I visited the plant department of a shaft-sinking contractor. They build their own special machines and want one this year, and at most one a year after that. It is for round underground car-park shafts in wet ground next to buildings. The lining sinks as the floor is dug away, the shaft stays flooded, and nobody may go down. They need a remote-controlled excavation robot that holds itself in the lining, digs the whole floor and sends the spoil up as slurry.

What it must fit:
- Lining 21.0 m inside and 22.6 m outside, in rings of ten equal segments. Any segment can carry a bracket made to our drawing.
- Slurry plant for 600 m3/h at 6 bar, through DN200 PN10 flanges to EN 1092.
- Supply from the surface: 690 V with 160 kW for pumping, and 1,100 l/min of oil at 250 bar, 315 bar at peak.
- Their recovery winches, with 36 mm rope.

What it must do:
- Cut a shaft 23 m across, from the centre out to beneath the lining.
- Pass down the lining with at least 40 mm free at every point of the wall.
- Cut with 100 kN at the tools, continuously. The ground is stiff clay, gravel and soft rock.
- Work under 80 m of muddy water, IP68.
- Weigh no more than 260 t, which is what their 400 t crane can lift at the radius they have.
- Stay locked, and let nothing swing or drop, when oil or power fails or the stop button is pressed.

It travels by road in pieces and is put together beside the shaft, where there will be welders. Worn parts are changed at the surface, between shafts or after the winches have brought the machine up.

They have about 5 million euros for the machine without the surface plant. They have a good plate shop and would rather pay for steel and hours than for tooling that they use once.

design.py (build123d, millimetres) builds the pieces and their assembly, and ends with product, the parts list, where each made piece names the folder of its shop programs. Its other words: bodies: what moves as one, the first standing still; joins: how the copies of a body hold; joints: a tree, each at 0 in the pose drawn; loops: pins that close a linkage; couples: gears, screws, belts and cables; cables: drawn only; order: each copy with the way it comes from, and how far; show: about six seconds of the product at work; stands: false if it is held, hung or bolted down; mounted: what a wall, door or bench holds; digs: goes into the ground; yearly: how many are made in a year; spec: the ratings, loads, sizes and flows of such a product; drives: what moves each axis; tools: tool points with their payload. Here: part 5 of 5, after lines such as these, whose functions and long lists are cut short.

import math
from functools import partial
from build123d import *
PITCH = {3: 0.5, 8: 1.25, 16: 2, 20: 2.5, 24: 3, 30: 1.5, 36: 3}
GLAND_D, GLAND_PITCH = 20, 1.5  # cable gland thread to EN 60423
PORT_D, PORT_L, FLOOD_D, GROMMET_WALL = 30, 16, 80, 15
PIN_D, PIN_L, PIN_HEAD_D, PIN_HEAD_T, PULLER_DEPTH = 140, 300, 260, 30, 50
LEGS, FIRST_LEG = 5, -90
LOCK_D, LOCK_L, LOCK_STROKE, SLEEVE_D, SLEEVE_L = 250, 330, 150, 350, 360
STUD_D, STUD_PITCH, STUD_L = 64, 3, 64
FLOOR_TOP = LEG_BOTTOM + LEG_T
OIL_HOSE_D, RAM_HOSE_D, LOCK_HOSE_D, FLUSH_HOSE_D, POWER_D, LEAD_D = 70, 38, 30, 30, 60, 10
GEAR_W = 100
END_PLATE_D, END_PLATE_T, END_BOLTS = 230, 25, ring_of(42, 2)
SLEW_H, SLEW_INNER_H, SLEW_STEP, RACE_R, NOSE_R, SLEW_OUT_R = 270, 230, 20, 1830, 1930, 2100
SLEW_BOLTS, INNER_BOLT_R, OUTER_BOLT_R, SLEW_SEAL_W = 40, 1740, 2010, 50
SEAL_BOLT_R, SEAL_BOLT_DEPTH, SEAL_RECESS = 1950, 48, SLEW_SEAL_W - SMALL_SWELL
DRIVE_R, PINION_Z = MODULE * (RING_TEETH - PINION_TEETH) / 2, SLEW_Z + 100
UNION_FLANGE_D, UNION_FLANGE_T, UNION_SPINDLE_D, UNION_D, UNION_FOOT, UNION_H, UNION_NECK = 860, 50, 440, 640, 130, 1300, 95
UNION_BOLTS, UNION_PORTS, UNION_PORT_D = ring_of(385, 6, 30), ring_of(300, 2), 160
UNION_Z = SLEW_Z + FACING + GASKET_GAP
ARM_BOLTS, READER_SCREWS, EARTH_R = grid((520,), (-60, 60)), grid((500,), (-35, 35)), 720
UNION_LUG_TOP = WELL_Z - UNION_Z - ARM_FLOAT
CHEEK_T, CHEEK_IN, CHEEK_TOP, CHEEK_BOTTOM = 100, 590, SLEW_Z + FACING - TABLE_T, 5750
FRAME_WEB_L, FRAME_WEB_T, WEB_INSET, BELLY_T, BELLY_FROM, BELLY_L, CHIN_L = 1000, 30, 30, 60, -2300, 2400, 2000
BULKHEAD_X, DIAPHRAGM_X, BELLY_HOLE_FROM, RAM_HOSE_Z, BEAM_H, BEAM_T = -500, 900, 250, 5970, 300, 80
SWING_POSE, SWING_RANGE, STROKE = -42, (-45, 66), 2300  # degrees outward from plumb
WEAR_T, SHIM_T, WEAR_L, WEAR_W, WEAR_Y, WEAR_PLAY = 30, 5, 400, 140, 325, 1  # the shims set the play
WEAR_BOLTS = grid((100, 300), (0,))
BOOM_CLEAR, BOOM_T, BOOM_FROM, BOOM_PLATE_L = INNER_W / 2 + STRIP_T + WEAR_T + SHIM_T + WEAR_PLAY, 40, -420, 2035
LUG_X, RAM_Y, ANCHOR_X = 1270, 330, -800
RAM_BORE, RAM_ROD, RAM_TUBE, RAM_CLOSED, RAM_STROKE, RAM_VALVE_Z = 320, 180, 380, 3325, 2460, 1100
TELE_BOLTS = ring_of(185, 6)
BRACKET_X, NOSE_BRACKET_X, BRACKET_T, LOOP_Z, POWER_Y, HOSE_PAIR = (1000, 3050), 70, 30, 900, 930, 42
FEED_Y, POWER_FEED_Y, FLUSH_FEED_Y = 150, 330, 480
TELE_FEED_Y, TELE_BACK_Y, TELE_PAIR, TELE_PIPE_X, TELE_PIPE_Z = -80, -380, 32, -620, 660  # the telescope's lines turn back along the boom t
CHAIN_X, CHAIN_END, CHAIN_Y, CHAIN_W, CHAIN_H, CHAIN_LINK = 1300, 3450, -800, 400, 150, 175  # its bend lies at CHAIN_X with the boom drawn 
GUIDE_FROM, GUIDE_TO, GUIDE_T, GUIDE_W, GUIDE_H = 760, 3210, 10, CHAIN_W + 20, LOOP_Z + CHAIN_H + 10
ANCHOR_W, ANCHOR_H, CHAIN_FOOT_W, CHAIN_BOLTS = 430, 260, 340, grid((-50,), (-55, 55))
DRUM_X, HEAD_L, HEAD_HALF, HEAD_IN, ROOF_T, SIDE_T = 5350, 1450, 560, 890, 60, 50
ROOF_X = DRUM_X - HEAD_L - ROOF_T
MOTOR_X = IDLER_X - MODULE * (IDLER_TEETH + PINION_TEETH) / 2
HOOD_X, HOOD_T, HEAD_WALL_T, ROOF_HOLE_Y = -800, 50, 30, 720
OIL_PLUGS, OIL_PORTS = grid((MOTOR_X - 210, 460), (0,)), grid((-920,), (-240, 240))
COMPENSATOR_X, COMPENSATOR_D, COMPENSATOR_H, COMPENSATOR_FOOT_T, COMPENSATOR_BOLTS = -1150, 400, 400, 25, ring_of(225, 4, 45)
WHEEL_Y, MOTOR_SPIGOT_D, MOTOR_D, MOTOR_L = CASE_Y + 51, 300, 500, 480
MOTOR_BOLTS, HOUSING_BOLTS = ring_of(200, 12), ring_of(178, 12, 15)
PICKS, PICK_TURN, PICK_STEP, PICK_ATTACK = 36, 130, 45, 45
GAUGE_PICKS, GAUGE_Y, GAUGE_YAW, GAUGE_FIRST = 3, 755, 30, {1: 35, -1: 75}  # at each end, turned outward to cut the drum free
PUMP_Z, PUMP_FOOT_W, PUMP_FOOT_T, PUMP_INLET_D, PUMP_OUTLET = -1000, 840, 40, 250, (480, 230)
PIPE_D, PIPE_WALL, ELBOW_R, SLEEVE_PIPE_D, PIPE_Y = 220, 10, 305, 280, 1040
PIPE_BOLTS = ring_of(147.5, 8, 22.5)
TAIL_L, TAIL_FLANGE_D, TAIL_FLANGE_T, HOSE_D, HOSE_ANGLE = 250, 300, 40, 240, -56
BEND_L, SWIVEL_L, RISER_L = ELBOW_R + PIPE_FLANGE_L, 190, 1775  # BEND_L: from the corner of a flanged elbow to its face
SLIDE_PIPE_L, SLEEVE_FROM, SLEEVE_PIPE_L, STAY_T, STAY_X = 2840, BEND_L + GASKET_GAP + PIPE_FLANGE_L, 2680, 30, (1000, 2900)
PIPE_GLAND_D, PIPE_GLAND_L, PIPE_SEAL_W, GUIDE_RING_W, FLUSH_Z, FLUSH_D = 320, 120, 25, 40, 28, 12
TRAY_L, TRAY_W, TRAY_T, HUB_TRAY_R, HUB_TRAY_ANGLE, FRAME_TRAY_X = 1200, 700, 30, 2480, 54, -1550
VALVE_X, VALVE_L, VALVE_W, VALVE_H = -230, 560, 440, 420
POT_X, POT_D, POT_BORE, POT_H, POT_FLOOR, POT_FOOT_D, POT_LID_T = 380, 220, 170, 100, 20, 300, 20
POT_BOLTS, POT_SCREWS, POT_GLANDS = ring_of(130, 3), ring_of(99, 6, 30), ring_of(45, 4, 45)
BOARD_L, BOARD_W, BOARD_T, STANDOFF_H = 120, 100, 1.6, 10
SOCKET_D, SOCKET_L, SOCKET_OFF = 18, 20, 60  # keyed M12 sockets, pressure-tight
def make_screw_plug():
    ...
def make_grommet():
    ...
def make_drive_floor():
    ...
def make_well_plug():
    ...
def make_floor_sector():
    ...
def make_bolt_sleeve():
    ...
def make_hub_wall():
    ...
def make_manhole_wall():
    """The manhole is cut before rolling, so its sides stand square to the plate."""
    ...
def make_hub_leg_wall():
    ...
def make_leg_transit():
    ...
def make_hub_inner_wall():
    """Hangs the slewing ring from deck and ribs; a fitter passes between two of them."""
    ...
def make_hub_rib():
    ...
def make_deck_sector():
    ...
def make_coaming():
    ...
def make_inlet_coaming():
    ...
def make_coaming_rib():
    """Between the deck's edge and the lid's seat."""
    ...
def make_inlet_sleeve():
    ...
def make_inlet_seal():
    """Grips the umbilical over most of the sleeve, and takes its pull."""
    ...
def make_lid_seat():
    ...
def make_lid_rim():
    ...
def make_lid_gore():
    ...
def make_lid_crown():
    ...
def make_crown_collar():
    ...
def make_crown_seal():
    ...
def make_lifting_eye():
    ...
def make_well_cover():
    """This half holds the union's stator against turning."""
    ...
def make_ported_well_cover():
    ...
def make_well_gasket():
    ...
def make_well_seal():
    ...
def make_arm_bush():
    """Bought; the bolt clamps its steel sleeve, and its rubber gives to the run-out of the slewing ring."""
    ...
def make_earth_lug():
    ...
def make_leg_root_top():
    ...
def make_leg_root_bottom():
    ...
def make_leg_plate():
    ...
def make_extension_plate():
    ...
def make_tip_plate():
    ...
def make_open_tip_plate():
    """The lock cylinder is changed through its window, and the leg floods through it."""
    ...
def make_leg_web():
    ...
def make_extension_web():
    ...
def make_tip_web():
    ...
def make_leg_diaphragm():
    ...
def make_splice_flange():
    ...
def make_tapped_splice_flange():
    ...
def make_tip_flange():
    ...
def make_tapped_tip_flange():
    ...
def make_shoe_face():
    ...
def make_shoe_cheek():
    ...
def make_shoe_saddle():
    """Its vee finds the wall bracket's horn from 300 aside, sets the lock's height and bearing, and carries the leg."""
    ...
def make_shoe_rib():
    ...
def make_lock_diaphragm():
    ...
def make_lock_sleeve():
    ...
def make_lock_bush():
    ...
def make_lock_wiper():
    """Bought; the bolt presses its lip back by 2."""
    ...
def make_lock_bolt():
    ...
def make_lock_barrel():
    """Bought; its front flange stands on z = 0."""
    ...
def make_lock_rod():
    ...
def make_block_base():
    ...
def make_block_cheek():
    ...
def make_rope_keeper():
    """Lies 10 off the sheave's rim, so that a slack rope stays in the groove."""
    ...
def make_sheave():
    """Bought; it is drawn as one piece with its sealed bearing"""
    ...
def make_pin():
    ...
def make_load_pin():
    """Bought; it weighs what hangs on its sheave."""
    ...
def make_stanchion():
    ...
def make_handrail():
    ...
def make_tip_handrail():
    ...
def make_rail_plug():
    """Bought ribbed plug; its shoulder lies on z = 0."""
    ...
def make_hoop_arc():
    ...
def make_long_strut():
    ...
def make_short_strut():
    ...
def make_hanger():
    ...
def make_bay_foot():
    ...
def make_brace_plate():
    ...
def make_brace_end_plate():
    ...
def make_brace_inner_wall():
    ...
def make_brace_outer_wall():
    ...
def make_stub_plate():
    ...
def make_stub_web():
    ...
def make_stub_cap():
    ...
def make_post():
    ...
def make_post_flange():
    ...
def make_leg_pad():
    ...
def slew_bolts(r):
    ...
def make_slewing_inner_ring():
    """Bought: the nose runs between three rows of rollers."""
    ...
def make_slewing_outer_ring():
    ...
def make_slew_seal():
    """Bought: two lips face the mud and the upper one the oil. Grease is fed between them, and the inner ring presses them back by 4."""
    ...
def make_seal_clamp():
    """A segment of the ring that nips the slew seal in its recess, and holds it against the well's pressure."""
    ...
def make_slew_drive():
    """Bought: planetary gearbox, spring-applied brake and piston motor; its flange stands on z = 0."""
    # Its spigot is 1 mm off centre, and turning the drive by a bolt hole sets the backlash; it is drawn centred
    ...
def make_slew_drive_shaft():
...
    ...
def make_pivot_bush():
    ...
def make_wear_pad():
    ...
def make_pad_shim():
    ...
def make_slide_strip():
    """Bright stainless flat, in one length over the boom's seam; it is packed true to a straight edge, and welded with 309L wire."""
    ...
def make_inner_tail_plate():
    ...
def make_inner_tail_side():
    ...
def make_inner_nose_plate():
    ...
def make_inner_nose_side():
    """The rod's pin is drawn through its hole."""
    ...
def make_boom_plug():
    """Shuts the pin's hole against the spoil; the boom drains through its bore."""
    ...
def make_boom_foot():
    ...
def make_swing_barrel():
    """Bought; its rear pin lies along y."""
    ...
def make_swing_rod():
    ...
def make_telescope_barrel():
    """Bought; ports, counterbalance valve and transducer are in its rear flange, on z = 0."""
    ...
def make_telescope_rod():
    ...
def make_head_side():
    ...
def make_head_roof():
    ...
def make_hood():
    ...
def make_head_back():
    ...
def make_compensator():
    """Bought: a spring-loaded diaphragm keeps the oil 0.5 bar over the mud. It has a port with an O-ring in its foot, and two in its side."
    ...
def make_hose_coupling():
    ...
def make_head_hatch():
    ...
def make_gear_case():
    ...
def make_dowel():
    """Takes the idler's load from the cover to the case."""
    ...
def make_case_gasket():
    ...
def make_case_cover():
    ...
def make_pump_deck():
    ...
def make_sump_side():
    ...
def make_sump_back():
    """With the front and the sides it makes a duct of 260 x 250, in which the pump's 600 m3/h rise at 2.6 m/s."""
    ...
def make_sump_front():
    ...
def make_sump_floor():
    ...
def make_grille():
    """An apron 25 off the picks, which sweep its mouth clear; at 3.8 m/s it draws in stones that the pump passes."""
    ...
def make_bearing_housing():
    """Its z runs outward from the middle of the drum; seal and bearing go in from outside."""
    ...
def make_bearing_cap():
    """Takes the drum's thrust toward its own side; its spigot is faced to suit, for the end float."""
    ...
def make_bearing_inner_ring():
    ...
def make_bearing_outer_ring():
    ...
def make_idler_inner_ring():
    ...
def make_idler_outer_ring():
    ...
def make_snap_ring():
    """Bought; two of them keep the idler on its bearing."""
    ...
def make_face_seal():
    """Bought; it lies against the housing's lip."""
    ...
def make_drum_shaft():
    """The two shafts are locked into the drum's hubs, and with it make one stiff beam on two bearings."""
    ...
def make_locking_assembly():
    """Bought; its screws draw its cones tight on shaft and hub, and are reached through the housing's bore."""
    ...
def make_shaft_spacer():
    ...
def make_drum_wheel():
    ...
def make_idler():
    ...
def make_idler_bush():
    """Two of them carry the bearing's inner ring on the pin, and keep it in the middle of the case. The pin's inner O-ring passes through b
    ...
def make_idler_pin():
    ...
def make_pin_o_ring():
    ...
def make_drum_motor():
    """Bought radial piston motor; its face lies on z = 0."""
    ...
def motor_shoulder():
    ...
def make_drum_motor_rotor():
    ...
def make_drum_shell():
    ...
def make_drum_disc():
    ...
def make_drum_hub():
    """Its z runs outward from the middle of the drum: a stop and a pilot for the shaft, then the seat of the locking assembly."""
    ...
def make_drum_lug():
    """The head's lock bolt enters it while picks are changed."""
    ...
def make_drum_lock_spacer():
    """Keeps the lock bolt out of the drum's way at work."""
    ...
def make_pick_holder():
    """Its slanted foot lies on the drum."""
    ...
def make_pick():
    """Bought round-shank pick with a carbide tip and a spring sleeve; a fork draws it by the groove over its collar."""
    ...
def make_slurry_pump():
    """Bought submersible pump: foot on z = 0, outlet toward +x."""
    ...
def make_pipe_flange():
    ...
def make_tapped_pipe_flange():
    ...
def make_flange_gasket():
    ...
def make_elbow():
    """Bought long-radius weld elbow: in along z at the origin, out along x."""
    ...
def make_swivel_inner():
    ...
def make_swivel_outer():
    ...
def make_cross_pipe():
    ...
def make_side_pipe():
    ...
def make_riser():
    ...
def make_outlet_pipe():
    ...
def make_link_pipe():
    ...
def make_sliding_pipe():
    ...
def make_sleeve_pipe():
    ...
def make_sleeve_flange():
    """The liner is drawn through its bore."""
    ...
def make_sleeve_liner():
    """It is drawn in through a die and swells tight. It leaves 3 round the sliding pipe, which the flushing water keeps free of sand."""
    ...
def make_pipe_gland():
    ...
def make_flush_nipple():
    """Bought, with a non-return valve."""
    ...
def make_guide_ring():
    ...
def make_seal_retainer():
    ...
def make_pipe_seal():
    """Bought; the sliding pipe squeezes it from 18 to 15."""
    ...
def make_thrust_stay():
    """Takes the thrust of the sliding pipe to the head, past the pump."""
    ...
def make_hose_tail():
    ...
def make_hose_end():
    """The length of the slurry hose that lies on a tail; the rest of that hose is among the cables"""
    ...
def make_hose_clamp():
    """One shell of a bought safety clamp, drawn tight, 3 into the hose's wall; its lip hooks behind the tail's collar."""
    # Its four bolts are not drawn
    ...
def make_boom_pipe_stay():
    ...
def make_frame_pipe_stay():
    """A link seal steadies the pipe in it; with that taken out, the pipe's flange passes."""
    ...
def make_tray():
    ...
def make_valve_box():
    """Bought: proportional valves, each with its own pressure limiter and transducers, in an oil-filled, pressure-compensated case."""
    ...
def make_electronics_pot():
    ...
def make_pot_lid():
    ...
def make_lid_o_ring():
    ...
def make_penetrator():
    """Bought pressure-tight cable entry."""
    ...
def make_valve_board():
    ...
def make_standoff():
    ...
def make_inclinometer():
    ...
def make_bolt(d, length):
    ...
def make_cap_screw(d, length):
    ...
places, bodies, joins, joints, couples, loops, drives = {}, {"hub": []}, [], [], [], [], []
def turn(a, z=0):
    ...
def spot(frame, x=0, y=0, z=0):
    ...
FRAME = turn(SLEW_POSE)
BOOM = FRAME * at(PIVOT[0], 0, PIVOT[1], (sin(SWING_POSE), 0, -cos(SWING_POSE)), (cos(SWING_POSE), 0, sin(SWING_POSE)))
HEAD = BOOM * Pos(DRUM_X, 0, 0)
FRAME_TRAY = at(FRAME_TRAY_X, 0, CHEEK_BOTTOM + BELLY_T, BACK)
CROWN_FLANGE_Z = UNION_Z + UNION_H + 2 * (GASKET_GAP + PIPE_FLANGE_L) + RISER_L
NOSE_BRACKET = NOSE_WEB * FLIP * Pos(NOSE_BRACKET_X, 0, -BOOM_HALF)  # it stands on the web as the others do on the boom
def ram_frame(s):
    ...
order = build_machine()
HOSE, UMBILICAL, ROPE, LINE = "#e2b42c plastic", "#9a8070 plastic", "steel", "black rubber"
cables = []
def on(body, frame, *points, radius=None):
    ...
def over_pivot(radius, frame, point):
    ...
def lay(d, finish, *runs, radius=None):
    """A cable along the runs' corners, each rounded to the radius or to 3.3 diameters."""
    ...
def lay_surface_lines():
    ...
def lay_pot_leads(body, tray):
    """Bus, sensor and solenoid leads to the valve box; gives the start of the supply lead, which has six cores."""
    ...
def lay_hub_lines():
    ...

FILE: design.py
def lay_frame_lines():
    frame, boom, head = partial(on, "slew", FRAME), partial(on, "swing", BOOM), partial(on, "telescope", BOOM)
    front, rear = (x for x, y in UNION_PORTS)
    middle, box_top, box_front = CHEEK_TOP - FRAME_WEB_L / 2, CHEEK_BOTTOM + BELLY_T + TRAY_T + VALVE_H, FRAME_TRAY_X - VALVE_X + VALVE_L / 2
    supply = lay_pot_leads("slew", FRAME * FRAME_TRAY)
    lay(LEAD_D, LINE, supply[:1], on("slew", FRAME * FRAME_TRAY, (POT_X + POT_GLANDS[3][0], POT_GLANDS[3][1], 850)), frame((rear - 65, 0, 6680), (rear - 65, 0, UNION_Z)))
    ram_lines = ((RAM_HOSE_D, -26), (LEAD_D, 0), (RAM_HOSE_D, 26))
    for s, hand in ((1, "far"), (-1, "near")):
        y = HOSE_PAIR * s
        lay(OIL_HOSE_D, LINE, frame((rear, y, UNION_Z), (rear, y, middle + 110), (-1450, y, middle + 110), (-1450, y, box_top)), radius=320)
        hole = BELLY_FROM + BELLY_L - BELLY_HOLE_FROM
        for d, dy in ram_lines:
            lay(d, LINE, frame((box_front, 160 * s + dy, RAM_HOSE_Z), (-650, RAM_Y * s + dy, RAM_HOSE_Z), (hole, RAM_Y * s + dy, RAM_HOSE_Z), (hole, RAM_Y * s + dy, 5620)),
                on(f"{hand} swing barrel", ram_frame(s), (RAM_TUBE / 2 + 45, -dy, 760), (RAM_TUBE / 2 + 45, -dy, RAM_VALVE_Z - 110)), radius=125)

    def to_nose(y, z):
        """From the valve box, and out through the top of the frame."""
        return frame((box_front, y, z - 290), (-750, y, z), (2300 + middle - z, y, z), (2600 + middle - z, y, z + 550))

    def from_union(dy, y):
        return frame((front, dy, UNION_Z), (front, dy, middle + 60), (900, y, middle + 60), (2200, y, middle + 60), (2385, y, middle + 415))

    def to_boom(feed):
        """Through the bracket on the frame's nose, which keeps the loop under the legs when the boom swings out."""
        nose = partial(on, "slew", FRAME * NOSE_BRACKET)
        return nose((-500, feed, LOOP_Z)) + nose((500, feed, LOOP_Z), radius=1000) + over_pivot(1000, BOOM, (-1200, feed, LOOP_Z))

    def to_head(feed, y):
        """Along the boom's top, round to its side, and through the energy chain, whose bend is drawn fixed to the outer boom"""
        wide, tall = (feed - y) / 2, LOOP_Z / 2
        turning = boom((GUIDE_TO + 100 + wide, feed, LOOP_Z), (GUIDE_TO + 100 + wide, y, LOOP_Z), radius=wide - 1)
        return to_boom(feed) + turning + boom((CHAIN_X - tall, y, LOOP_Z), (CHAIN_X - tall, y, 0), radius=tall - 1)

    def to_cap(dy):
        """The telescope's hoses end behind the boom's first bracket; steel pipes lead back through it and close round the cap, which passes under the frame's web."""
        feed, back = TELE_FEED_Y + dy, TELE_BACK_Y - dy
        wide = (feed - back) / 2
        turning = boom(*[(BRACKET_X[0] + 150 + wide, y, LOOP_Z) for y in (feed, back)], radius=wide - 1)
        return to_boom(feed) + turning + boom((800, back, LOOP_Z), (300, back, TELE_PIPE_Z), (TELE_PIPE_X, back, TELE_PIPE_Z), (TELE_PIPE_X, -dy, 0), (BOOM_FROM, -dy, 0), radius=150)

    for d, dy in ((RAM_HOSE_D, -TELE_PAIR), (LEAD_D, 0), (RAM_HOSE_D, TELE_PAIR)):
        lay(d, LINE, to_nose(dy - 70, middle - 130), to_cap(dy), radius=200)
    for d, dy in ((OIL_HOSE_D, HOSE_PAIR), (LEAD_D, 0), (OIL_HOSE_D, -HOSE_PAIR)):
        lay(d, LINE, to_nose(FEED_Y - 60 - dy, middle - 40), to_head(FEED_Y - dy, dy - ROOF_HOLE_Y), head((DRUM_X + MOTOR_X - MOTOR_D / 2, dy - ROOF_HOLE_Y, 0)), radius=320)
        lay(d, LINE, head(*[(DRUM_X + MOTOR_X, s * (HEAD_IN - MOTOR_L - SOCKET_L * (d == LEAD_D)), 2 * dy) for s in (1, -1)]))
    for s in (1, -1):
        x, z = OIL_PORTS[0]
        lay(20, LINE, on("telescope", HEAD, (x, s * (HEAD_IN - 30), z), (x, s * 400, z), (COMPENSATOR_X, s * 320, -330), (COMPENSATOR_X, s * COMPENSATOR_D / 2, -330)))
    lay(LEAD_D, LINE, on("telescope", HEAD, (COMPENSATOR_X - 150, 0, HEAD_WALL_T - HEAD_HALF + COMPENSATOR_H), (COMPENSATOR_X - 150, 0, 0), (MOTOR_X - 100, MOTOR_L - HEAD_IN, 0)))
    lay(POWER_D, LINE, from_union(-30, 160), to_head(POWER_FEED_Y, -POWER_Y), head((3720, -POWER_Y, 0), (3720, -POWER_Y, PUMP_Z), (3000, -POWER_Y, PUMP_Z), (3000, -220, PUMP_Z)))
    nipple = SLEEVE_FROM + SLEEVE_PIPE_L + FLUSH_Z
    lay(FLUSH_HOSE_D, LINE, from_union(45, 225), to_boom(FLUSH_FEED_Y), boom((3300, FLUSH_FEED_Y, LOOP_Z), (nipple, PIPE_Y, 650), (nipple, PIPE_Y, PIPE_GLAND_D / 2 + 60)))


lay_surface_lines()
lay_hub_lines()
lay_frame_lines()


def copies(piece, shape):
    return [place * shape for place in places[piece]]


if __name__ == "__main__":
    assembly = Compound(children=[
        *copies("Drive floor", make_drive_floor()),  # Drive floor
        *copies("Floor sector", make_floor_sector()),  # Floor sector
        *copies("Hub leg wall", make_hub_leg_wall()),  # Hub leg wall
        *copies("Hub wall", make_hub_wall()),  # Hub wall
        *copies("Manhole wall", make_manhole_wall()),  # Manhole wall
        *copies("Hub inner wall", make_hub_inner_wall()),  # Hub inner wall
        *copies("Hub rib", make_hub_rib()),  # Hub rib
        *copies("Deck sector", make_deck_sector()),  # Deck sector
        *copies("Tray", make_tray()),  # Tray
        *copies("Coaming", make_coaming()),  # Coaming
        *copies("Inlet coaming", make_inlet_coaming()),  # Inlet coaming
        *copies("Inlet sleeve", make_inlet_sleeve()),  # Inlet sleeve
        *copies("Coaming rib", make_coaming_rib()),  # Coaming rib
        *copies("Lid seat", make_lid_seat()),  # Lid seat
        *copies("Leg root bottom", make_leg_root_bottom()),  # Leg root bottom
        *copies("Leg plate", make_leg_plate()),  # Leg plate
        *copies("Leg diaphragm", make_leg_diaphragm()),  # Leg diaphragm
        *copies("Leg web", make_leg_web()),  # Leg web
        *copies("Leg root top", make_leg_root_top()),  # Leg root top
        *copies("Splice flange", make_splice_flange()),  # Splice flange
        *copies("Leg pad", make_leg_pad()),  # Leg pad
        *copies("Extension plate", make_extension_plate()),  # Extension plate
        *copies("Extension web", make_extension_web()),  # Extension web
        *copies("Tapped splice flange", make_tapped_splice_flange()),  # Tapped splice flange
        *copies("Tip flange", make_tip_flange()),  # Tip flange
        *copies("Bolt M36x90", make_bolt(36, 90)),  # Bolt M36x90
        *copies("Open tip plate", make_open_tip_plate()),  # Open tip plate
        *copies("Lock diaphragm", make_lock_diaphragm()),  # Lock diaphragm
        *copies("Tip web", make_tip_web()),  # Tip web
        *copies("Tip plate", make_tip_plate()),  # Tip plate
        *copies("Shoe face", make_shoe_face()),  # Shoe face
        *copies("Lock sleeve", make_lock_sleeve()),  # Lock sleeve
        *copies("Tapped tip flange", make_tapped_tip_flange()),  # Tapped tip flange
        *copies("Shoe rib", make_shoe_rib()),  # Shoe rib
        *copies("Shoe saddle", make_shoe_saddle()),  # Shoe saddle
        *copies("Shoe cheek", make_shoe_cheek()),  # Shoe cheek
        *copies("Block base", make_block_base()),  # Block base
        *copies("Block cheek", make_block_cheek()),  # Block cheek
        *copies("Rope keeper", make_rope_keeper()),  # Rope keeper
        *copies("Stub plate", make_stub_plate()),  # Stub plate
        *copies("Brace end plate", make_brace_end_plate()),  # Brace end plate
        *copies("Brace plate", make_brace_plate()),  # Brace plate
        *copies("Stub web", make_stub_web()),  # Stub web
        *copies("Brace inner wall", make_brace_inner_wall()),  # Brace inner wall
        *copies("Brace outer wall", make_brace_outer_wall()),  # Brace outer wall
        *copies("Stub cap", make_stub_cap()),  # Stub cap
        *copies("Post", make_post()),  # Post
        *copies("Post flange", make_post_flange()),  # Post flange
        *copies("Bay foot", make_bay_foot()),  # Bay foot
        *copies("Short strut", make_short_strut()),  # Short strut
        *copies("Hanger", make_hanger()),  # Hanger
        *copies("Long strut", make_long_strut()),  # Long strut
        *copies("Hoop arc", make_hoop_arc()),  # Hoop arc
        *copies("Stanchion", make_stanchion()),  # Stanchion
        *copies("Handrail", make_handrail()),  # Handrail
        *copies("Tip handrail", make_tip_handrail()),  # Tip handrail
        *copies("Rail plug", make_rail_plug()),  # Rail plug
        *copies("Rope sheave", make_sheave()),  # Rope sheave
        *copies("Load pin", make_load_pin()),  # Load pin
        *copies("Pin", make_pin()),  # Pin
        *copies("Bolt M20x60", make_bolt(20, 60)),  # Bolt M20x60
        *copies("Lock barrel", make_lock_barrel()),  # Lock barrel
        *copies("Lock rod", make_lock_rod()),  # Lock rod
        *copies("Lock bush", make_lock_bush()),  # Lock bush
        *copies("Lock wiper", make_lock_wiper()),  # Lock wiper
        *copies("Lock bolt", make_lock_bolt()),  # Lock bolt
        *copies("Leg transit", make_leg_transit()),  # Leg transit
        *copies("Table centre", make_table_centre()),  # Table centre
        *copies("Table sector", make_table_sector()),  # Table sector
        *copies("Drain sector", make_drain_sector()),  # Drain sector
        *copies("Middle cheek", make_middle_cheek()),  # Middle cheek
        *copies("Rear cheek", make_rear_cheek()),  # Rear cheek
        *copies("Front cheek", make_front_cheek()),  # Front cheek
        *copies("Tail cheek", make_tail_cheek()),  # Tail cheek
        *copies("Nose cheek", make_nose_cheek()),  # Nose cheek
        *copies("Cheek boss", make_cheek_boss()),  # Cheek boss
        *copies("Table gusset", make_table_gusset()),  # Table gusset
        *copies("Elbow", make_elbow()),  # Elbow
        *copies("Cross pipe", make_cross_pipe()),  # Cross pipe
        *copies("Bulkhead", make_bulkhead()),  # Bulkhead
        *copies("Open frame web", make_open_frame_web()),  # Open frame web
        *copies("Belly plate", make_belly_plate()),  # Belly plate
        *copies("Chin plate", make_chin_plate()),  # Chin plate
        *copies("Frame web", make_frame_web()),  # Frame web
        *copies("Pipe cheek", make_pipe_cheek()),  # Pipe cheek
        *copies("Side pipe", make_side_pipe()),  # Side pipe
        *copies("Frame pipe stay", make_frame_pipe_stay()),  # Frame pipe stay
        *copies("Belly beam", make_belly_beam()),  # Belly beam
        *copies("Lug", make_lug()),  # Lug
        *copies("Ladder stringer", make_ladder_stringer()),  # Ladder stringer
        *copies("Ladder rung", make_ladder_rung()),  # Ladder rung
        *copies("Ladder stay", make_ladder_stay()),  # Ladder stay
        *copies("Bulkhead grommet", make_bulkhead_grommet()),  # Bulkhead grommet
        *copies("Web grommet", make_web_grommet()),  # Web grommet
        *copies("Grommet", make_grommet()),  # Grommet
        *copies("Screw plug", make_screw_plug()),  # Screw plug
        *copies("Valve box", make_valve_box()),  # Valve box
        *copies("Electronics pot", make_electronics_pot()),  # Electronics pot
        *copies("Standoff", make_standoff()),  # Standoff
        *copies("Valve board", make_valve_board()),  # Valve board
        *copies("Screw M3x6", make_cap_screw(3, 6)),  # Screw M3x6
        *copies("Pot lid", make_pot_lid()),  # Pot lid
        *copies("Lid O-ring", make_lid_o_ring()),  # Lid O-ring
        *copies("Penetrator", make_penetrator()),  # Penetrator
        *copies("Screw M8x30", make_cap_screw(8, 30)),  # Screw M8x30
        *copies("Bolt M16x50", make_bolt(16, 50)),  # Bolt M16x50
        *copies("Slewing inner ring", make_slewing_inner_ring()),  # Slewing inner ring
        *copies("Slewing outer ring", make_slewing_outer_ring()),  # Slewing outer ring
        *copies("Slew seal", make_slew_seal()),  # Slew seal
        *copies("Seal clamp", make_seal_clamp()),  # Seal clamp
        *copies("Bolt M36x300", make_bolt(36, 300)),  # Bolt M36x300
        *copies("Union rotor", make_union_rotor()),  # Union rotor
        *copies("Union stator", make_union_stator()),  # Union stator
        *copies("Encoder ring", make_encoder_ring()),  # Encoder ring
        *copies("Encoder head", make_encoder_head()),  # Encoder head
        *copies("Union gasket", make_union_gasket()),  # Union gasket
        *copies("Spool flange", make_tapped_pipe_flange()),  # Spool flange
        *copies("Pipe steady", make_crown_seal()),  # Pipe steady
        *copies("Bolt sleeve", make_bolt_sleeve()),  # Bolt sleeve
        *copies("Well cover", make_well_cover()),  # Well cover
        *copies("Ported well cover", make_ported_well_cover()),  # Ported well cover
        *copies("Well gasket", make_well_gasket()),  # Well gasket
        *copies("Well seal", make_well_seal()),  # Well seal
        *copies("Well plug", make_well_plug()),  # Well plug
        *copies("Bolt M24x80", make_bolt(24, 80)),  # Bolt M24x80
        *copies("Arm bush", make_arm_bush()),  # Arm bush
        *copies("Bolt M24x70", make_bolt(24, 70)),  # Bolt M24x70
        *copies("Earth lug", make_earth_lug()),  # Earth lug
        *copies("Screw M8x20", make_cap_screw(8, 20)),  # Screw M8x20
        *copies("Slew drive", make_slew_drive()),  # Slew drive
        *copies("Slew drive shaft", make_slew_drive_shaft()),  # Slew drive shaft
        *copies("Pinion", make_pinion()),  # Pinion
        *copies("End plate", make_end_plate()),  # End plate
        *copies("Bolt M24x60", make_bolt(24, 60)),  # Bolt M24x60
        *copies("Swing barrel", make_swing_barrel()),  # Swing barrel
        *copies("Swing rod", make_swing_rod()),  # Swing rod
        *copies("Head roof", make_head_roof()),  # Head roof
        *copies("Head side", make_head_side()),  # Head side
        *copies("Head back", make_head_back()),  # Head back
        *copies("Hood", make_hood()),  # Hood
        *copies("Pump deck", make_pump_deck()),  # Pump deck
        *copies("Sump side", make_sump_side()),  # Sump side
        *copies("Grille", make_grille()),  # Grille
        *copies("Sump back", make_sump_back()),  # Sump back
        *copies("Sump front", make_sump_front()),  # Sump front
        *copies("Sump floor", make_sump_floor()),  # Sump floor
        *copies("Gear case", make_gear_case()),  # Gear case
        *copies("Chain foot", make_chain_foot()),  # Chain foot
        *copies("Chain anchor", make_chain_anchor()),  # Chain anchor
        *copies("Compensator", make_compensator()),  # Compensator
        *copies("Drum shell", make_drum_shell()),  # Drum shell
        *copies("Drum disc", make_drum_disc()),  # Drum disc
        *copies("Drum hub", make_drum_hub()),  # Drum hub
        *copies("Drum lug", make_drum_lug()),  # Drum lug
        *copies("Pick holder", make_pick_holder()),  # Pick holder
        *copies("Pick", make_pick()),  # Pick
        *copies("Drum shaft", make_drum_shaft()),  # Drum shaft
        *copies("Locking assembly", make_locking_assembly()),  # Locking assembly
        *copies("Face seal", make_face_seal()),  # Face seal
        *copies("Bearing inner ring", make_bearing_inner_ring()),  # Bearing inner ring
        *copies("Bearing outer ring", make_bearing_outer_ring()),  # Bearing outer ring
        *copies("Bearing housing", make_bearing_housing()),  # Bearing housing
        *copies("Bearing cap", make_bearing_cap()),  # Bearing cap
        *copies("Bolt M16x60", make_bolt(16, 60)),  # Bolt M16x60
        *copies("Seal retainer", make_seal_retainer()),  # Seal retainer
        *copies("Hose coupling", make_hose_coupling()),  # Hose coupling
        *copies("Drum motor", make_drum_motor()),  # Drum motor
        *copies("Drum motor rotor", make_drum_motor_rotor()),  # Drum motor rotor
        *copies("Shaft spacer", make_shaft_spacer()),  # Shaft spacer
        *copies("Drum wheel", make_drum_wheel()),  # Drum wheel
        *copies("Idler", make_idler()),  # Idler
        *copies("Idler inner ring", make_idler_inner_ring()),  # Idler inner ring
        *copies("Idler outer ring", make_idler_outer_ring()),  # Idler outer ring
        *copies("Snap ring", make_snap_ring()),  # Snap ring
        *copies("Idler bush", make_idler_bush()),  # Idler bush
        *copies("Dowel", make_dowel()),  # Dowel
        *copies("Case gasket", make_case_gasket()),  # Case gasket
        *copies("Case cover", make_case_cover()),  # Case cover
        *copies("Idler pin", make_idler_pin()),  # Idler pin
        *copies("Drum lock spacer", make_drum_lock_spacer()),  # Drum lock spacer
        *copies("Pin O-ring", make_pin_o_ring()),  # Pin O-ring
        *copies("Head hatch", make_head_hatch()),  # Head hatch
        *copies("Hatch eye", make_lifting_eye()),  # Hatch eye
        *copies("Telescope barrel", make_telescope_barrel()),  # Telescope barrel
        *copies("Telescope rod", make_telescope_rod()),  # Telescope rod
        *copies("Inner tail plate", make_inner_tail_plate()),  # Inner tail plate
        *copies("Inner nose plate", make_inner_nose_plate()),  # Inner nose plate
        *copies("Inner tail side", make_inner_tail_side()),  # Inner tail side
        *copies("Inner nose side", make_inner_nose_side()),  # Inner nose side
        *copies("Boom foot", make_boom_foot()),  # Boom foot
        *copies("Slide strip", make_slide_strip()),  # Slide strip
        *copies("Boom plug", make_boom_plug()),  # Boom plug
        *copies("Slurry pump", make_slurry_pump()),  # Slurry pump
        *copies("Pipe flange", make_pipe_flange()),  # Pipe flange
        *copies("Outlet pipe", make_outlet_pipe()),  # Outlet pipe
        *copies("Link pipe", make_link_pipe()),  # Link pipe
        *copies("Thrust stay", make_thrust_stay()),  # Thrust stay
        *copies("Sliding pipe", make_sliding_pipe()),  # Sliding pipe
        *copies("Flange gasket", make_flange_gasket()),  # Flange gasket
        *copies("Boom root plate", make_boom_root_plate()),  # Boom root plate
        *copies("Boom mouth plate", make_boom_mouth_plate()),  # Boom mouth plate
        *copies("Boom root side", make_boom_root_side()),  # Boom root side
        *copies("Boom mouth side", make_boom_mouth_side()),  # Boom mouth side
        *copies("Boom band", make_boom_band()),  # Boom band
        *copies("Boom collar", make_boom_collar()),  # Boom collar
        *copies("Boom boss", make_boom_boss()),  # Boom boss
        *copies("Hose bracket", make_hose_bracket()),  # Hose bracket
        *copies("Boom pipe stay", make_boom_pipe_stay()),  # Boom pipe stay
        *copies("Sleeve pipe", make_sleeve_pipe()),  # Sleeve pipe
        *copies("Pipe gland", make_pipe_gland()),  # Pipe gland
        *copies("Sleeve flange", make_sleeve_flange()),  # Sleeve flange
        *copies("Flush nipple", make_flush_nipple()),  # Flush nipple
        *copies("Guide side", make_guide_side()),  # Guide side
        *copies("Guide wall", make_guide_wall()),  # Guide wall
        *copies("Sleeve liner", make_sleeve_liner()),  # Sleeve liner
        *copies("Guide ring", make_guide_ring()),  # Guide ring
        *copies("Pipe seal", make_pipe_seal()),  # Pipe seal
        *copies("Hose cleat", make_hose_cleat()),  # Hose cleat
        *copies("Telescope cleat", make_telescope_cleat()),  # Telescope cleat
        *copies("Cable cleat", make_cable_cleat()),  # Cable cleat
        *copies("Flush cleat", make_flush_cleat()),  # Flush cleat
        *copies("Pivot bush", make_pivot_bush()),  # Pivot bush
        *copies("Pad shim", make_pad_shim()),  # Pad shim
        *copies("Wear pad", make_wear_pad()),  # Wear pad
        *copies("Boom wiper", make_boom_wiper()),  # Boom wiper
        *copies("Scraper", make_scraper()),  # Scraper
        *copies("Chain bend", make_chain_bend()),  # Chain bend
        *copies("Chain run", make_chain_run()),  # Chain run
        *copies("Boom cap", make_boom_cap()),  # Boom cap
        *copies("Bolt M24x120", make_bolt(24, 120)),  # Bolt M24x120
        *copies("Bolt M36x120", make_bolt(36, 120)),  # Bolt M36x120
        *copies("Pivot pin", make_pivot_pin()),  # Pivot pin
        *copies("Swivel inner", make_swivel_inner()),  # Swivel inner
        *copies("Swivel outer", make_swivel_outer()),  # Swivel outer
        *copies("Hose end", make_hose_end()),  # Hose end
        *copies("Hose clamp", make_hose_clamp()),  # Hose clamp
        *copies("Inclinometer", make_inclinometer()),  # Inclinometer
        *copies("Riser", make_riser()),  # Riser
        *copies("Tapped pipe flange", make_tapped_pipe_flange()),  # Tapped pipe flange
        *copies("Inlet seal", make_inlet_seal()),  # Inlet seal
        *copies("Lid rim", make_lid_rim()),  # Lid rim
        *copies("Lid gore", make_lid_gore()),  # Lid gore
        *copies("Lid crown", make_lid_crown()),  # Lid crown
        *copies("Lifting eye", make_lifting_eye()),  # Lifting eye
        *copies("Crown collar", make_crown_collar()),  # Crown collar
        *copies("Crown seal", make_crown_seal()),  # Crown seal
        *copies("Crown flange", make_pipe_flange()),  # Crown flange
        *copies("Crown elbow", make_elbow()),  # Crown elbow
        *copies("Crown hose tail", make_hose_tail()),  # Crown hose tail
    ])

CREAM, WHITE, BLUE, RED, YELLOW, DARK = "#e6d0b0 paint", "#f2e8da paint", "#3672c0 paint", "#9c2018 paint", "#e2b42c paint", "#443d38 paint"
S355, BRONZE = "structural steel S355", "phosphor bronze"


def made(material, finish, names, **folders):
    return {name: {"folder": folders.get("folder", name.lower().replace(" ", "_")), "material": material, "finish": finish} for name in names.split(", ")}


def thread(d, start, end, male=False, pitch=None):
    return {"male": male, "d": d, "pitch": pitch or PITCH[d], "from": list(start), "to": list(end)}


def threads_at(spots, d, z0, z1):
    return [thread(d, (x, y, z0), (x, y, z1)) for x, y in spots]


def bought(name, finish, kg, material="steel", threads=None):
    return {"bought": name, "material": material, "finish": finish, "grams": round(kg * 1000, 1), **({"threads": threads} if threads else {})}


SLEWING_RING = "three-row roller slewing ring 4200 x 270, internal gear module 20, 160 teeth"
SLEW_DRIVE = "hydraulic slew drive 34 kN m: axial piston motor 63 cm3, spring-applied disc brake with switch, planetary gearbox 150:1"
UNION = "rotary union DN200 with eight ways 350 bar, four slip rings 690 V 250 A and six of 24 V 10 A"
SWING_CYLINDER = "hydraulic cylinder 320/180 x 2460, 315 bar, spherical eyes for 140 mm pins, counterbalance valve, stroke transducer"
TELESCOPE_CYLINDER = "hydraulic cylinder 220/140 x 2300, 315 bar, rear flange, counterbalance valve, stroke transducer"
LOCK_CYLINDER = "hydraulic cylinder 160/80 x 150, 315 bar, front flange, rod end M64x3, pilot-operated check valve, CANopen stroke transducer"
DRUM_MOTOR = "hydraulic radial piston motor 5.5 l a turn, 315 bar, 175 kW, with speed sensor"
DRUM_BEARING = "spherical roller bearing 24038, 190 x 290 x 100"
IDLER_BEARING = "double-row cylindrical roller bearing NNF 5032, 160 x 240 x 109"
SWIVEL = "slurry swivel joint DN200, 16 bar, sealed for use under water, with two hard-faced elbows and flanges"
CHAIN = "steel energy chain 400 x 150, bend radius 450, 5.5 m, with end blocks"
ELBOW = "butt-weld pipe elbow DN200, 90 degrees, long radius"
STAINLESS = {"material": "stainless steel 316", "finish": "stainless steel"}  # A4-80
PORT_THREAD = [thread(PORT_D, (0, 0, 0), (0, 0, -PORT_L), True)]
SHAFT_END, ROTOR_END = PINION_Z + 1 - FLOOR_TOP, motor_shoulder() + GEAR_W - 1

pieces = {
    **made(S355, CREAM, "Drive floor, Floor sector, Hub wall, Manhole wall, Hub leg wall, Hub inner wall, Hub rib, Deck sector, Coaming, Coaming rib, Inlet coaming, Inlet sleeve, Lid seat, Lid rim, Lid gore, Lid crown, "
           "Lifting eye, Well cover, Ported well cover, Tray, Leg root top, Leg root bottom, Leg plate, Leg web, Leg diaphragm, Leg pad, Extension plate, Extension web, Tip plate, Open tip plate, Tip web, "
           "Splice flange, Tapped splice flange, Tip flange, Tapped tip flange, Lock diaphragm, Brace plate, Brace end plate, Brace inner wall, Brace outer wall, Stub plate, "
           "Stub web, Stub cap, Post, Post flange, Table centre, Table sector, Drain sector, Rear cheek, Middle cheek, Pipe cheek, Front cheek, Tail cheek, Nose cheek, Frame web, "
           "Open frame web, Bulkhead, Belly plate, Belly beam, Chin plate, Table gusset, Cheek boss, Lug, Frame pipe stay, Cross pipe, Side pipe, Seal clamp"),
    **made(S355, WHITE, "Hoop arc, Long strut, Short strut, Hanger, Bay foot"),
    **made(S355, BLUE, "Shoe face, Shoe cheek, Shoe rib, Shoe saddle, Lock sleeve"),
    **made(S355, RED, "Block base, Block cheek, Rope keeper"),
    **made(S355, YELLOW, "Stanchion, Handrail, Tip handrail, Crown collar, Ladder stringer, Ladder stay, Ladder rung, Riser, Tapped pipe flange"),
    **made(S355, DARK, "Boom root plate, Boom root side, Boom mouth plate, Boom mouth side, Boom collar, Boom band, Boom cap, Boom boss, Boom pipe stay, Hose bracket, "
           "Inner tail plate, Inner tail side, Inner nose plate, Inner nose side, Boom foot, Thrust stay, Seal retainer, Guide side, Guide wall, Chain anchor, Chain foot, "
           "Head roof, Head side, Head back, Head hatch, Hood, Gear case, Case cover, Pump deck, Sump side, Sump back, Sump front, Sump floor, Grille, Bearing housing, Drum shell, Drum disc, "
           "Drum hub, Drum lug, Pipe flange, Outlet pipe, Link pipe, Sleeve pipe, Sleeve flange, Pipe gland"),
    **made(S355, DARK, "Spool flange", folder="tapped_pipe_flange"),
    **made(S355, DARK, "Hatch eye", folder="lifting_eye"),
    **made(S355, "zinc steel", "Bolt sleeve, Drum lock spacer"),
    **made(S355, YELLOW, "Crown flange", folder="pipe_flange"),
    **made(S355, YELLOW, "Crown hose tail", folder="hose_tail"),
    **made("wear steel 450 HB", DARK, "Scraper"),
    **made("stainless steel 316", "stainless steel", "Sliding pipe, Electronics pot, Pot lid, Pad shim, Slide strip"),
    **made("alloy steel 42CrMo4", "zinc steel", "Pin"),
    **made("alloy steel 42CrMo4", "chrome", "Pivot pin, Idler pin"),
    **made("alloy steel 42CrMo4", DARK, "Pick holder"),
    **made("alloy steel 42CrMo4", BLUE, "Lock bolt"),
    **made("alloy steel 42CrMo4", "steel", "Drum shaft, Drum wheel, Idler, Pinion"),
    **made("steel C45", "steel", "End plate, Shaft spacer, Bearing cap, Idler bush"),
    **made(BRONZE, "bronze", "Guide ring"),
    **made("HDPE", "black plastic", "Sleeve liner"),
    **made("rubber NBR", "black rubber", "Case gasket, Flange gasket, Union gasket, Boom wiper"),
    **made("FR4", "green", "Valve board"),
    "Slewing inner ring": bought(SLEWING_RING, "steel", 4700),
    "Slewing outer ring": bought(SLEWING_RING, "steel", 5500, threads=threads_at(slew_bolts(OUTER_BOLT_R), 36, SLEW_H, SLEW_H - 60)
                                 + threads_at(slew_bolts(SEAL_BOLT_R), 16, SLEW_STEP, SLEW_STEP + SEAL_BOLT_DEPTH)),
    "Slew seal": bought("triple lip seal 3660 x 3760 x 50", "black rubber", 22, "rubber NBR"),
    "Slew drive": bought(SLEW_DRIVE, BLUE, 620),
    "Slew drive shaft": bought(SLEW_DRIVE, "steel", 130, threads=threads_at(END_BOLTS, 24, SHAFT_END, SHAFT_END + 45)),
    "Union rotor": bought(UNION, "stainless steel", 990, threads=threads_at(PIPE_BOLTS, 20, -UNION_NECK, 40 - UNION_NECK)),
    "Union stator": bought(UNION, BLUE, 1150, threads=threads_at(ARM_BOLTS, 24, UNION_LUG_TOP, UNION_LUG_TOP - 40)
                           + threads_at(READER_SCREWS, 8, UNION_FOOT, UNION_FOOT + 20) + threads_at(PIPE_BOLTS, 20, UNION_H, UNION_H - 40)),
    "Encoder ring": bought("magnetic scale ring 860 x 900 for an absolute encoder", "black plastic", 15),
    "Encoder head": bought("absolute encoder reading head 24 V, CANopen, IP68 10 bar", "stainless steel", 2),
    "Inclinometer": bought("two-axis inclinometer 24 V, CANopen, IP68 10 bar", "stainless steel", 1.2),
    "Lock barrel": bought(LOCK_CYLINDER, BLUE, 76),
    "Lock rod": bought(LOCK_CYLINDER, "chrome", 24, threads=[thread(STUD_D, (0, 0, LOCK_L - SLEEVE_L), (0, 0, LOCK_L - SLEEVE_L - STUD_L), True, STUD_PITCH)]),
    "Lock bush": bought("plain bush 250 x 280 x 130, bronze with graphite plugs, for use under water", "bronze", 13, BRONZE),
    "Lock wiper": bought("rod wiper 250 x 280 x 15", "black rubber", 0.2, "rubber NBR"),
    "Rope sheave": bought("rope sheave 720 for 36 mm rope, sealed roller bearing, bore 140", RED, 180),
    "Load pin": bought("load-measuring pin 140 x 300 with bolted head, 50 t, CANopen, IP68 10 bar", "stainless steel", 48,
                       threads=threads_at([(0, 0)], 24, PIN_HEAD_T, PIN_HEAD_T - PULLER_DEPTH)),
    "Rail plug": bought("ribbed end plug for tube 50 x 3", "#e2b42c plastic", 0.015, "LDPE"),
    "Swing barrel": bought(SWING_CYLINDER, BLUE, 1070),
    "Swing rod": bought(SWING_CYLINDER, "chrome", 730),
    "Telescope barrel": bought(TELESCOPE_CYLINDER, BLUE, 560, threads=threads_at(TELE_BOLTS, 36, 0, 60)),
    "Telescope rod": bought(TELESCOPE_CYLINDER, "chrome", 530),
    "Drum motor": bought(DRUM_MOTOR, BLUE, 340, threads=threads_at(MOTOR_BOLTS, 24, 0, -45)),
    "Drum motor rotor": bought(DRUM_MOTOR, "steel", 180, threads=threads_at(END_BOLTS, 24, ROTOR_END, ROTOR_END - 45)),
    "Bearing inner ring": bought(DRUM_BEARING, "steel", 15),
    "Bearing outer ring": bought(DRUM_BEARING, "steel", 9),
    "Idler inner ring": bought(IDLER_BEARING, "steel", 10),
    "Idler outer ring": bought(IDLER_BEARING, "steel", 6),
    "Snap ring": bought("snap ring WRE 240, 236 x 260 x 3", "blackened steel", 0.22, "spring steel"),
    "Locking assembly": bought("keyless locking assembly 220 x 285, self-centring, 94 kN m, 18 screws M16", "zinc steel", 21),
    "Face seal": bought("metal face seal in a cassette, 220 x 290 x 50", "steel", 5),
    "Pick": bought("round-shank cutter pick, 38 mm shank, carbide tip, spring sleeve", "steel", 3),
    "Slurry pump": bought("submersible slurry pump DN200, 690 V 160 kW, 600 m3/h", DARK, 2100, "cast iron",
                          [thread(20, (PUMP_OUTLET[0], y, PUMP_OUTLET[1] + z), (PUMP_OUTLET[0] - 40, y, PUMP_OUTLET[1] + z)) for y, z in PIPE_BOLTS]),
    "Elbow": bought(ELBOW, DARK, 25, "mild steel S235"),
    "Crown elbow": bought(ELBOW, YELLOW, 25, "mild steel S235"),
    "Swivel inner": bought(SWIVEL, DARK, 60),
    "Swivel outer": bought(SWIVEL, DARK, 80),
    "Flush nipple": bought("weld-on hose nipple DN12 with a non-return valve", "stainless steel", 0.3, "stainless steel 316"),
    "Chain bend": bought(CHAIN, "zinc steel", 110, threads=[thread(16, (GUIDE_TO - CHAIN_X, y, z), (GUIDE_TO - CHAIN_X - 30, y, z)) for y, z in CHAIN_BOLTS]),
    "Chain run": bought(CHAIN, "zinc steel", 70, threads=[thread(16, (CHAIN_END - CHAIN_X, y, z), (CHAIN_END - CHAIN_X - 30, y, z)) for y, z in CHAIN_BOLTS]),
    "Pipe seal": bought("rod seal with wiper 220 x 250 x 25", "black rubber", 0.4, "rubber NBR"),
    "Hose end": bought("slurry hose DN200, 16 bar", HOSE, 4, "rubber NR"),
    "Hose clamp": bought("two-shell safety hose clamp DN200 to EN 14420-3, 25 bar", "stainless steel", 6, "stainless steel 316"),
    "Pivot bush": bought("flanged bush 250 x 290 x 128, bronze with graphite plugs, for use under water", "bronze", 23, BRONZE),
    "Wear pad": bought("wear plate 400 x 140 x 30, bronze with graphite plugs, for use under water", "bronze", 13, BRONZE, threads_at(WEAR_BOLTS, 24, 0, WEAR_T)),
    "Compensator": bought("oil pressure compensator 35 l, 0.5 bar, with relief valve and level switch", BLUE, 85),
    "Hose coupling": bought("straight hose coupling M30x1.5 with captive NBR seal", "stainless steel", 0.2, "stainless steel 316", PORT_THREAD),
    "Screw plug": bought("screw plug M30x1.5 with captive NBR seal, hexagon socket 17", "stainless steel", 0.1, "stainless steel 316", PORT_THREAD),

    "Arm bush": bought("rubber bush 26 x 60 x 30 on a steel sleeve", "black rubber", 0.25, "rubber NR"),
    "Earth lug": bought("tubular cable lug 35 mm2 for M8", "copper", 0.03, "copper"),
    **{name: bought("link seal for a pipe of 220 in a hole of 360, 2 bar", "black rubber", 4, "rubber EPDM") for name in ("Crown seal", "Pipe steady")},
    "Well seal": bought("link seal for a pipe of 640 in a hole of 760, 2 bar", "black rubber", 9, "rubber NBR"),
    "Well gasket": bought("endless flat gasket 2000 x 2200 x 3", "black rubber", 2.5, "rubber NBR"),
    "Well plug": bought("expanding pipe plug for a hole of 100, 2 bar", "black rubber", 0.7, "rubber NBR"),
    "Boom plug": bought("expanding pipe plug for a hole of 300, with a way of 40", "black rubber", 5, "rubber NBR"),
    "Inlet seal": bought("split strain-relief insert, 140 long, for a line of 160 in a sleeve of 210", "black rubber", 4, "rubber EPDM"),
    "Leg transit": bought("split compression seal for a line of 30 in a hole of 100, 2 bar", "black rubber", 0.5, "rubber EPDM"),
    "Hose cleat": bought("split compression insert for lines of 70, 70 and 10 in a hole of 200", "black rubber", 1.5, "rubber NBR"),
    "Telescope cleat": bought("split compression insert for lines of 38, 38 and 10 in a hole of 200", "black rubber", 1.7, "rubber NBR"),
    "Cable cleat": bought("split compression insert for a cable of 60 in a hole of 100", "black rubber", 0.4, "rubber NBR"),
    "Flush cleat": bought("split compression insert for a line of 30 in a hole of 100", "black rubber", 0.5, "rubber NBR"),
    "Grommet": bought("rubber grommet for a hole of 200 in a plate of 60", "black rubber", 1, "rubber NBR"),
    "Web grommet": bought("rubber edge guard, closed to a ring, for a hole of 600 in a plate of 30", "black rubber", 2, "rubber NBR"),
    "Bulkhead grommet": bought("rubber edge guard, closed to a ring, for a hole of 600 in a plate of 60", "black rubber", 3, "rubber NBR"),
    "Valve box": bought("submersible valve box, three proportional sections 315 bar, solenoids 24 V 1 A, port reliefs, CANopen pressure limiters and transducers", BLUE, 380),
    "Penetrator": bought("pressure-tight cable gland M20x1.5, 20 bar", "stainless steel", 0.15, "stainless steel 316", [thread(GLAND_D, (0, 0, 0), (0, 0, -20), True, GLAND_PITCH)]),
    "Standoff": bought("male-female hexagon standoff M3 x 10 + 6, 5.5 across flats", "brass", 0.002, "brass",
                       [thread(3, (0, 0, 0), (0, 0, -6), True), thread(3, (0, 0, STANDOFF_H), (0, 0, STANDOFF_H - 7))]),
    "Lid O-ring": {"bought": "ORING 161x5"},
    "Pin O-ring": {"bought": "ORING 131x5"},
    "Dowel": {"bought": "ISO2338 25x60"},
    **{f"Bolt M36x{length}": bought(f"hexagon bolt ISO 8676 M36x3 x {length}, class 10.9", "zinc steel", kg, threads=[thread(36, (0, 0, 0), (0, 0, -length), True)])
       for length, kg in ((90, 1.15), (120, 1.4))},
    "Bolt M36x300": bought("hexagon bolt ISO 8765 M36x3 x 300, class 10.9", "zinc steel", 2.85, threads=[thread(36, (0, 0, -203), (0, 0, -300), True)]),
    **{f"Bolt {size}": {"bought": f"ISO4017 {size}", "finish": "zinc steel"} for size in ("M24x120", "M24x80", "M24x70", "M24x60")},  # zinc flake coated
    **{f"Bolt {size}": {"bought": f"ISO4017 {size}", **STAINLESS} for size in ("M20x60", "M16x60", "M16x50")},
    **{f"Screw {size}": {"bought": f"ISO4762 {size}", **STAINLESS} for size in ("M8x30", "M8x20", "M3x6")},
}

product = {
    "name": "Shaft excavation robot",
    "yearly": 1,
    "pieces": pieces,
    "bodies": bodies,
    "joins": joins,
    "joints": joints,
    "loops": loops,
    "couples": couples,
    "drives": drives,
    "tools": [{"on": "Drum shell-1", "at": spot(HEAD), "payload_kg": 10_000}],
    "cables": cables,
    "order": order,
    # It cuts by swinging outward, 200 deep at most, which keeps the gear cases off the ground; it draws the drum in to slew
    "show": [{"move": {f"lock {k + 1}": LOCK_STROKE for k in range(LEGS)}, "seconds": 0.5},
             {"move": {"swing": 12, "telescope": 1100, "drum": 360}, "seconds": 0.9},
             {"move": {"swing": 42, "telescope": 200, "drum": 900}, "seconds": 1},
             {"move": {"swing": 108, "telescope": STROKE, "drum": 1620}, "seconds": 1.6},
             {"move": {"telescope": STROKE - 900, "drum": 1800}, "seconds": 0.5},
             {"move": {"slew": -185, "drum": 2700}, "seconds": 2, "steady": True}],
    "stands": False,
    "mounted": [f"Shoe face-{k + 1}" for k in range(LEGS)],  # at work the shoes stand on the lining's brackets and are locked to them; on its way down it hangs on the ropes
    "digs": [f"Pick-{k + 1}" for k in range(PICKS + 2 * GAUGE_PICKS)],
    # The watts are the pump's; the oil's 460 kW come from the surface.
    "spec": {"grams": 236_000_000, "volts": 690, "watts": 160_000, "ip": 68,
             "flows": [{"of": "water", "bar": 6, "bore": 150, "in": spot(BOOM, ROOF_X, 0, PUMP_Z),
                        "out": spot(turn(HOSE_ANGLE, CROWN_FLANGE_Z), ELBOW_R + TAIL_L - 20, 0, BEND_L)}]},
}
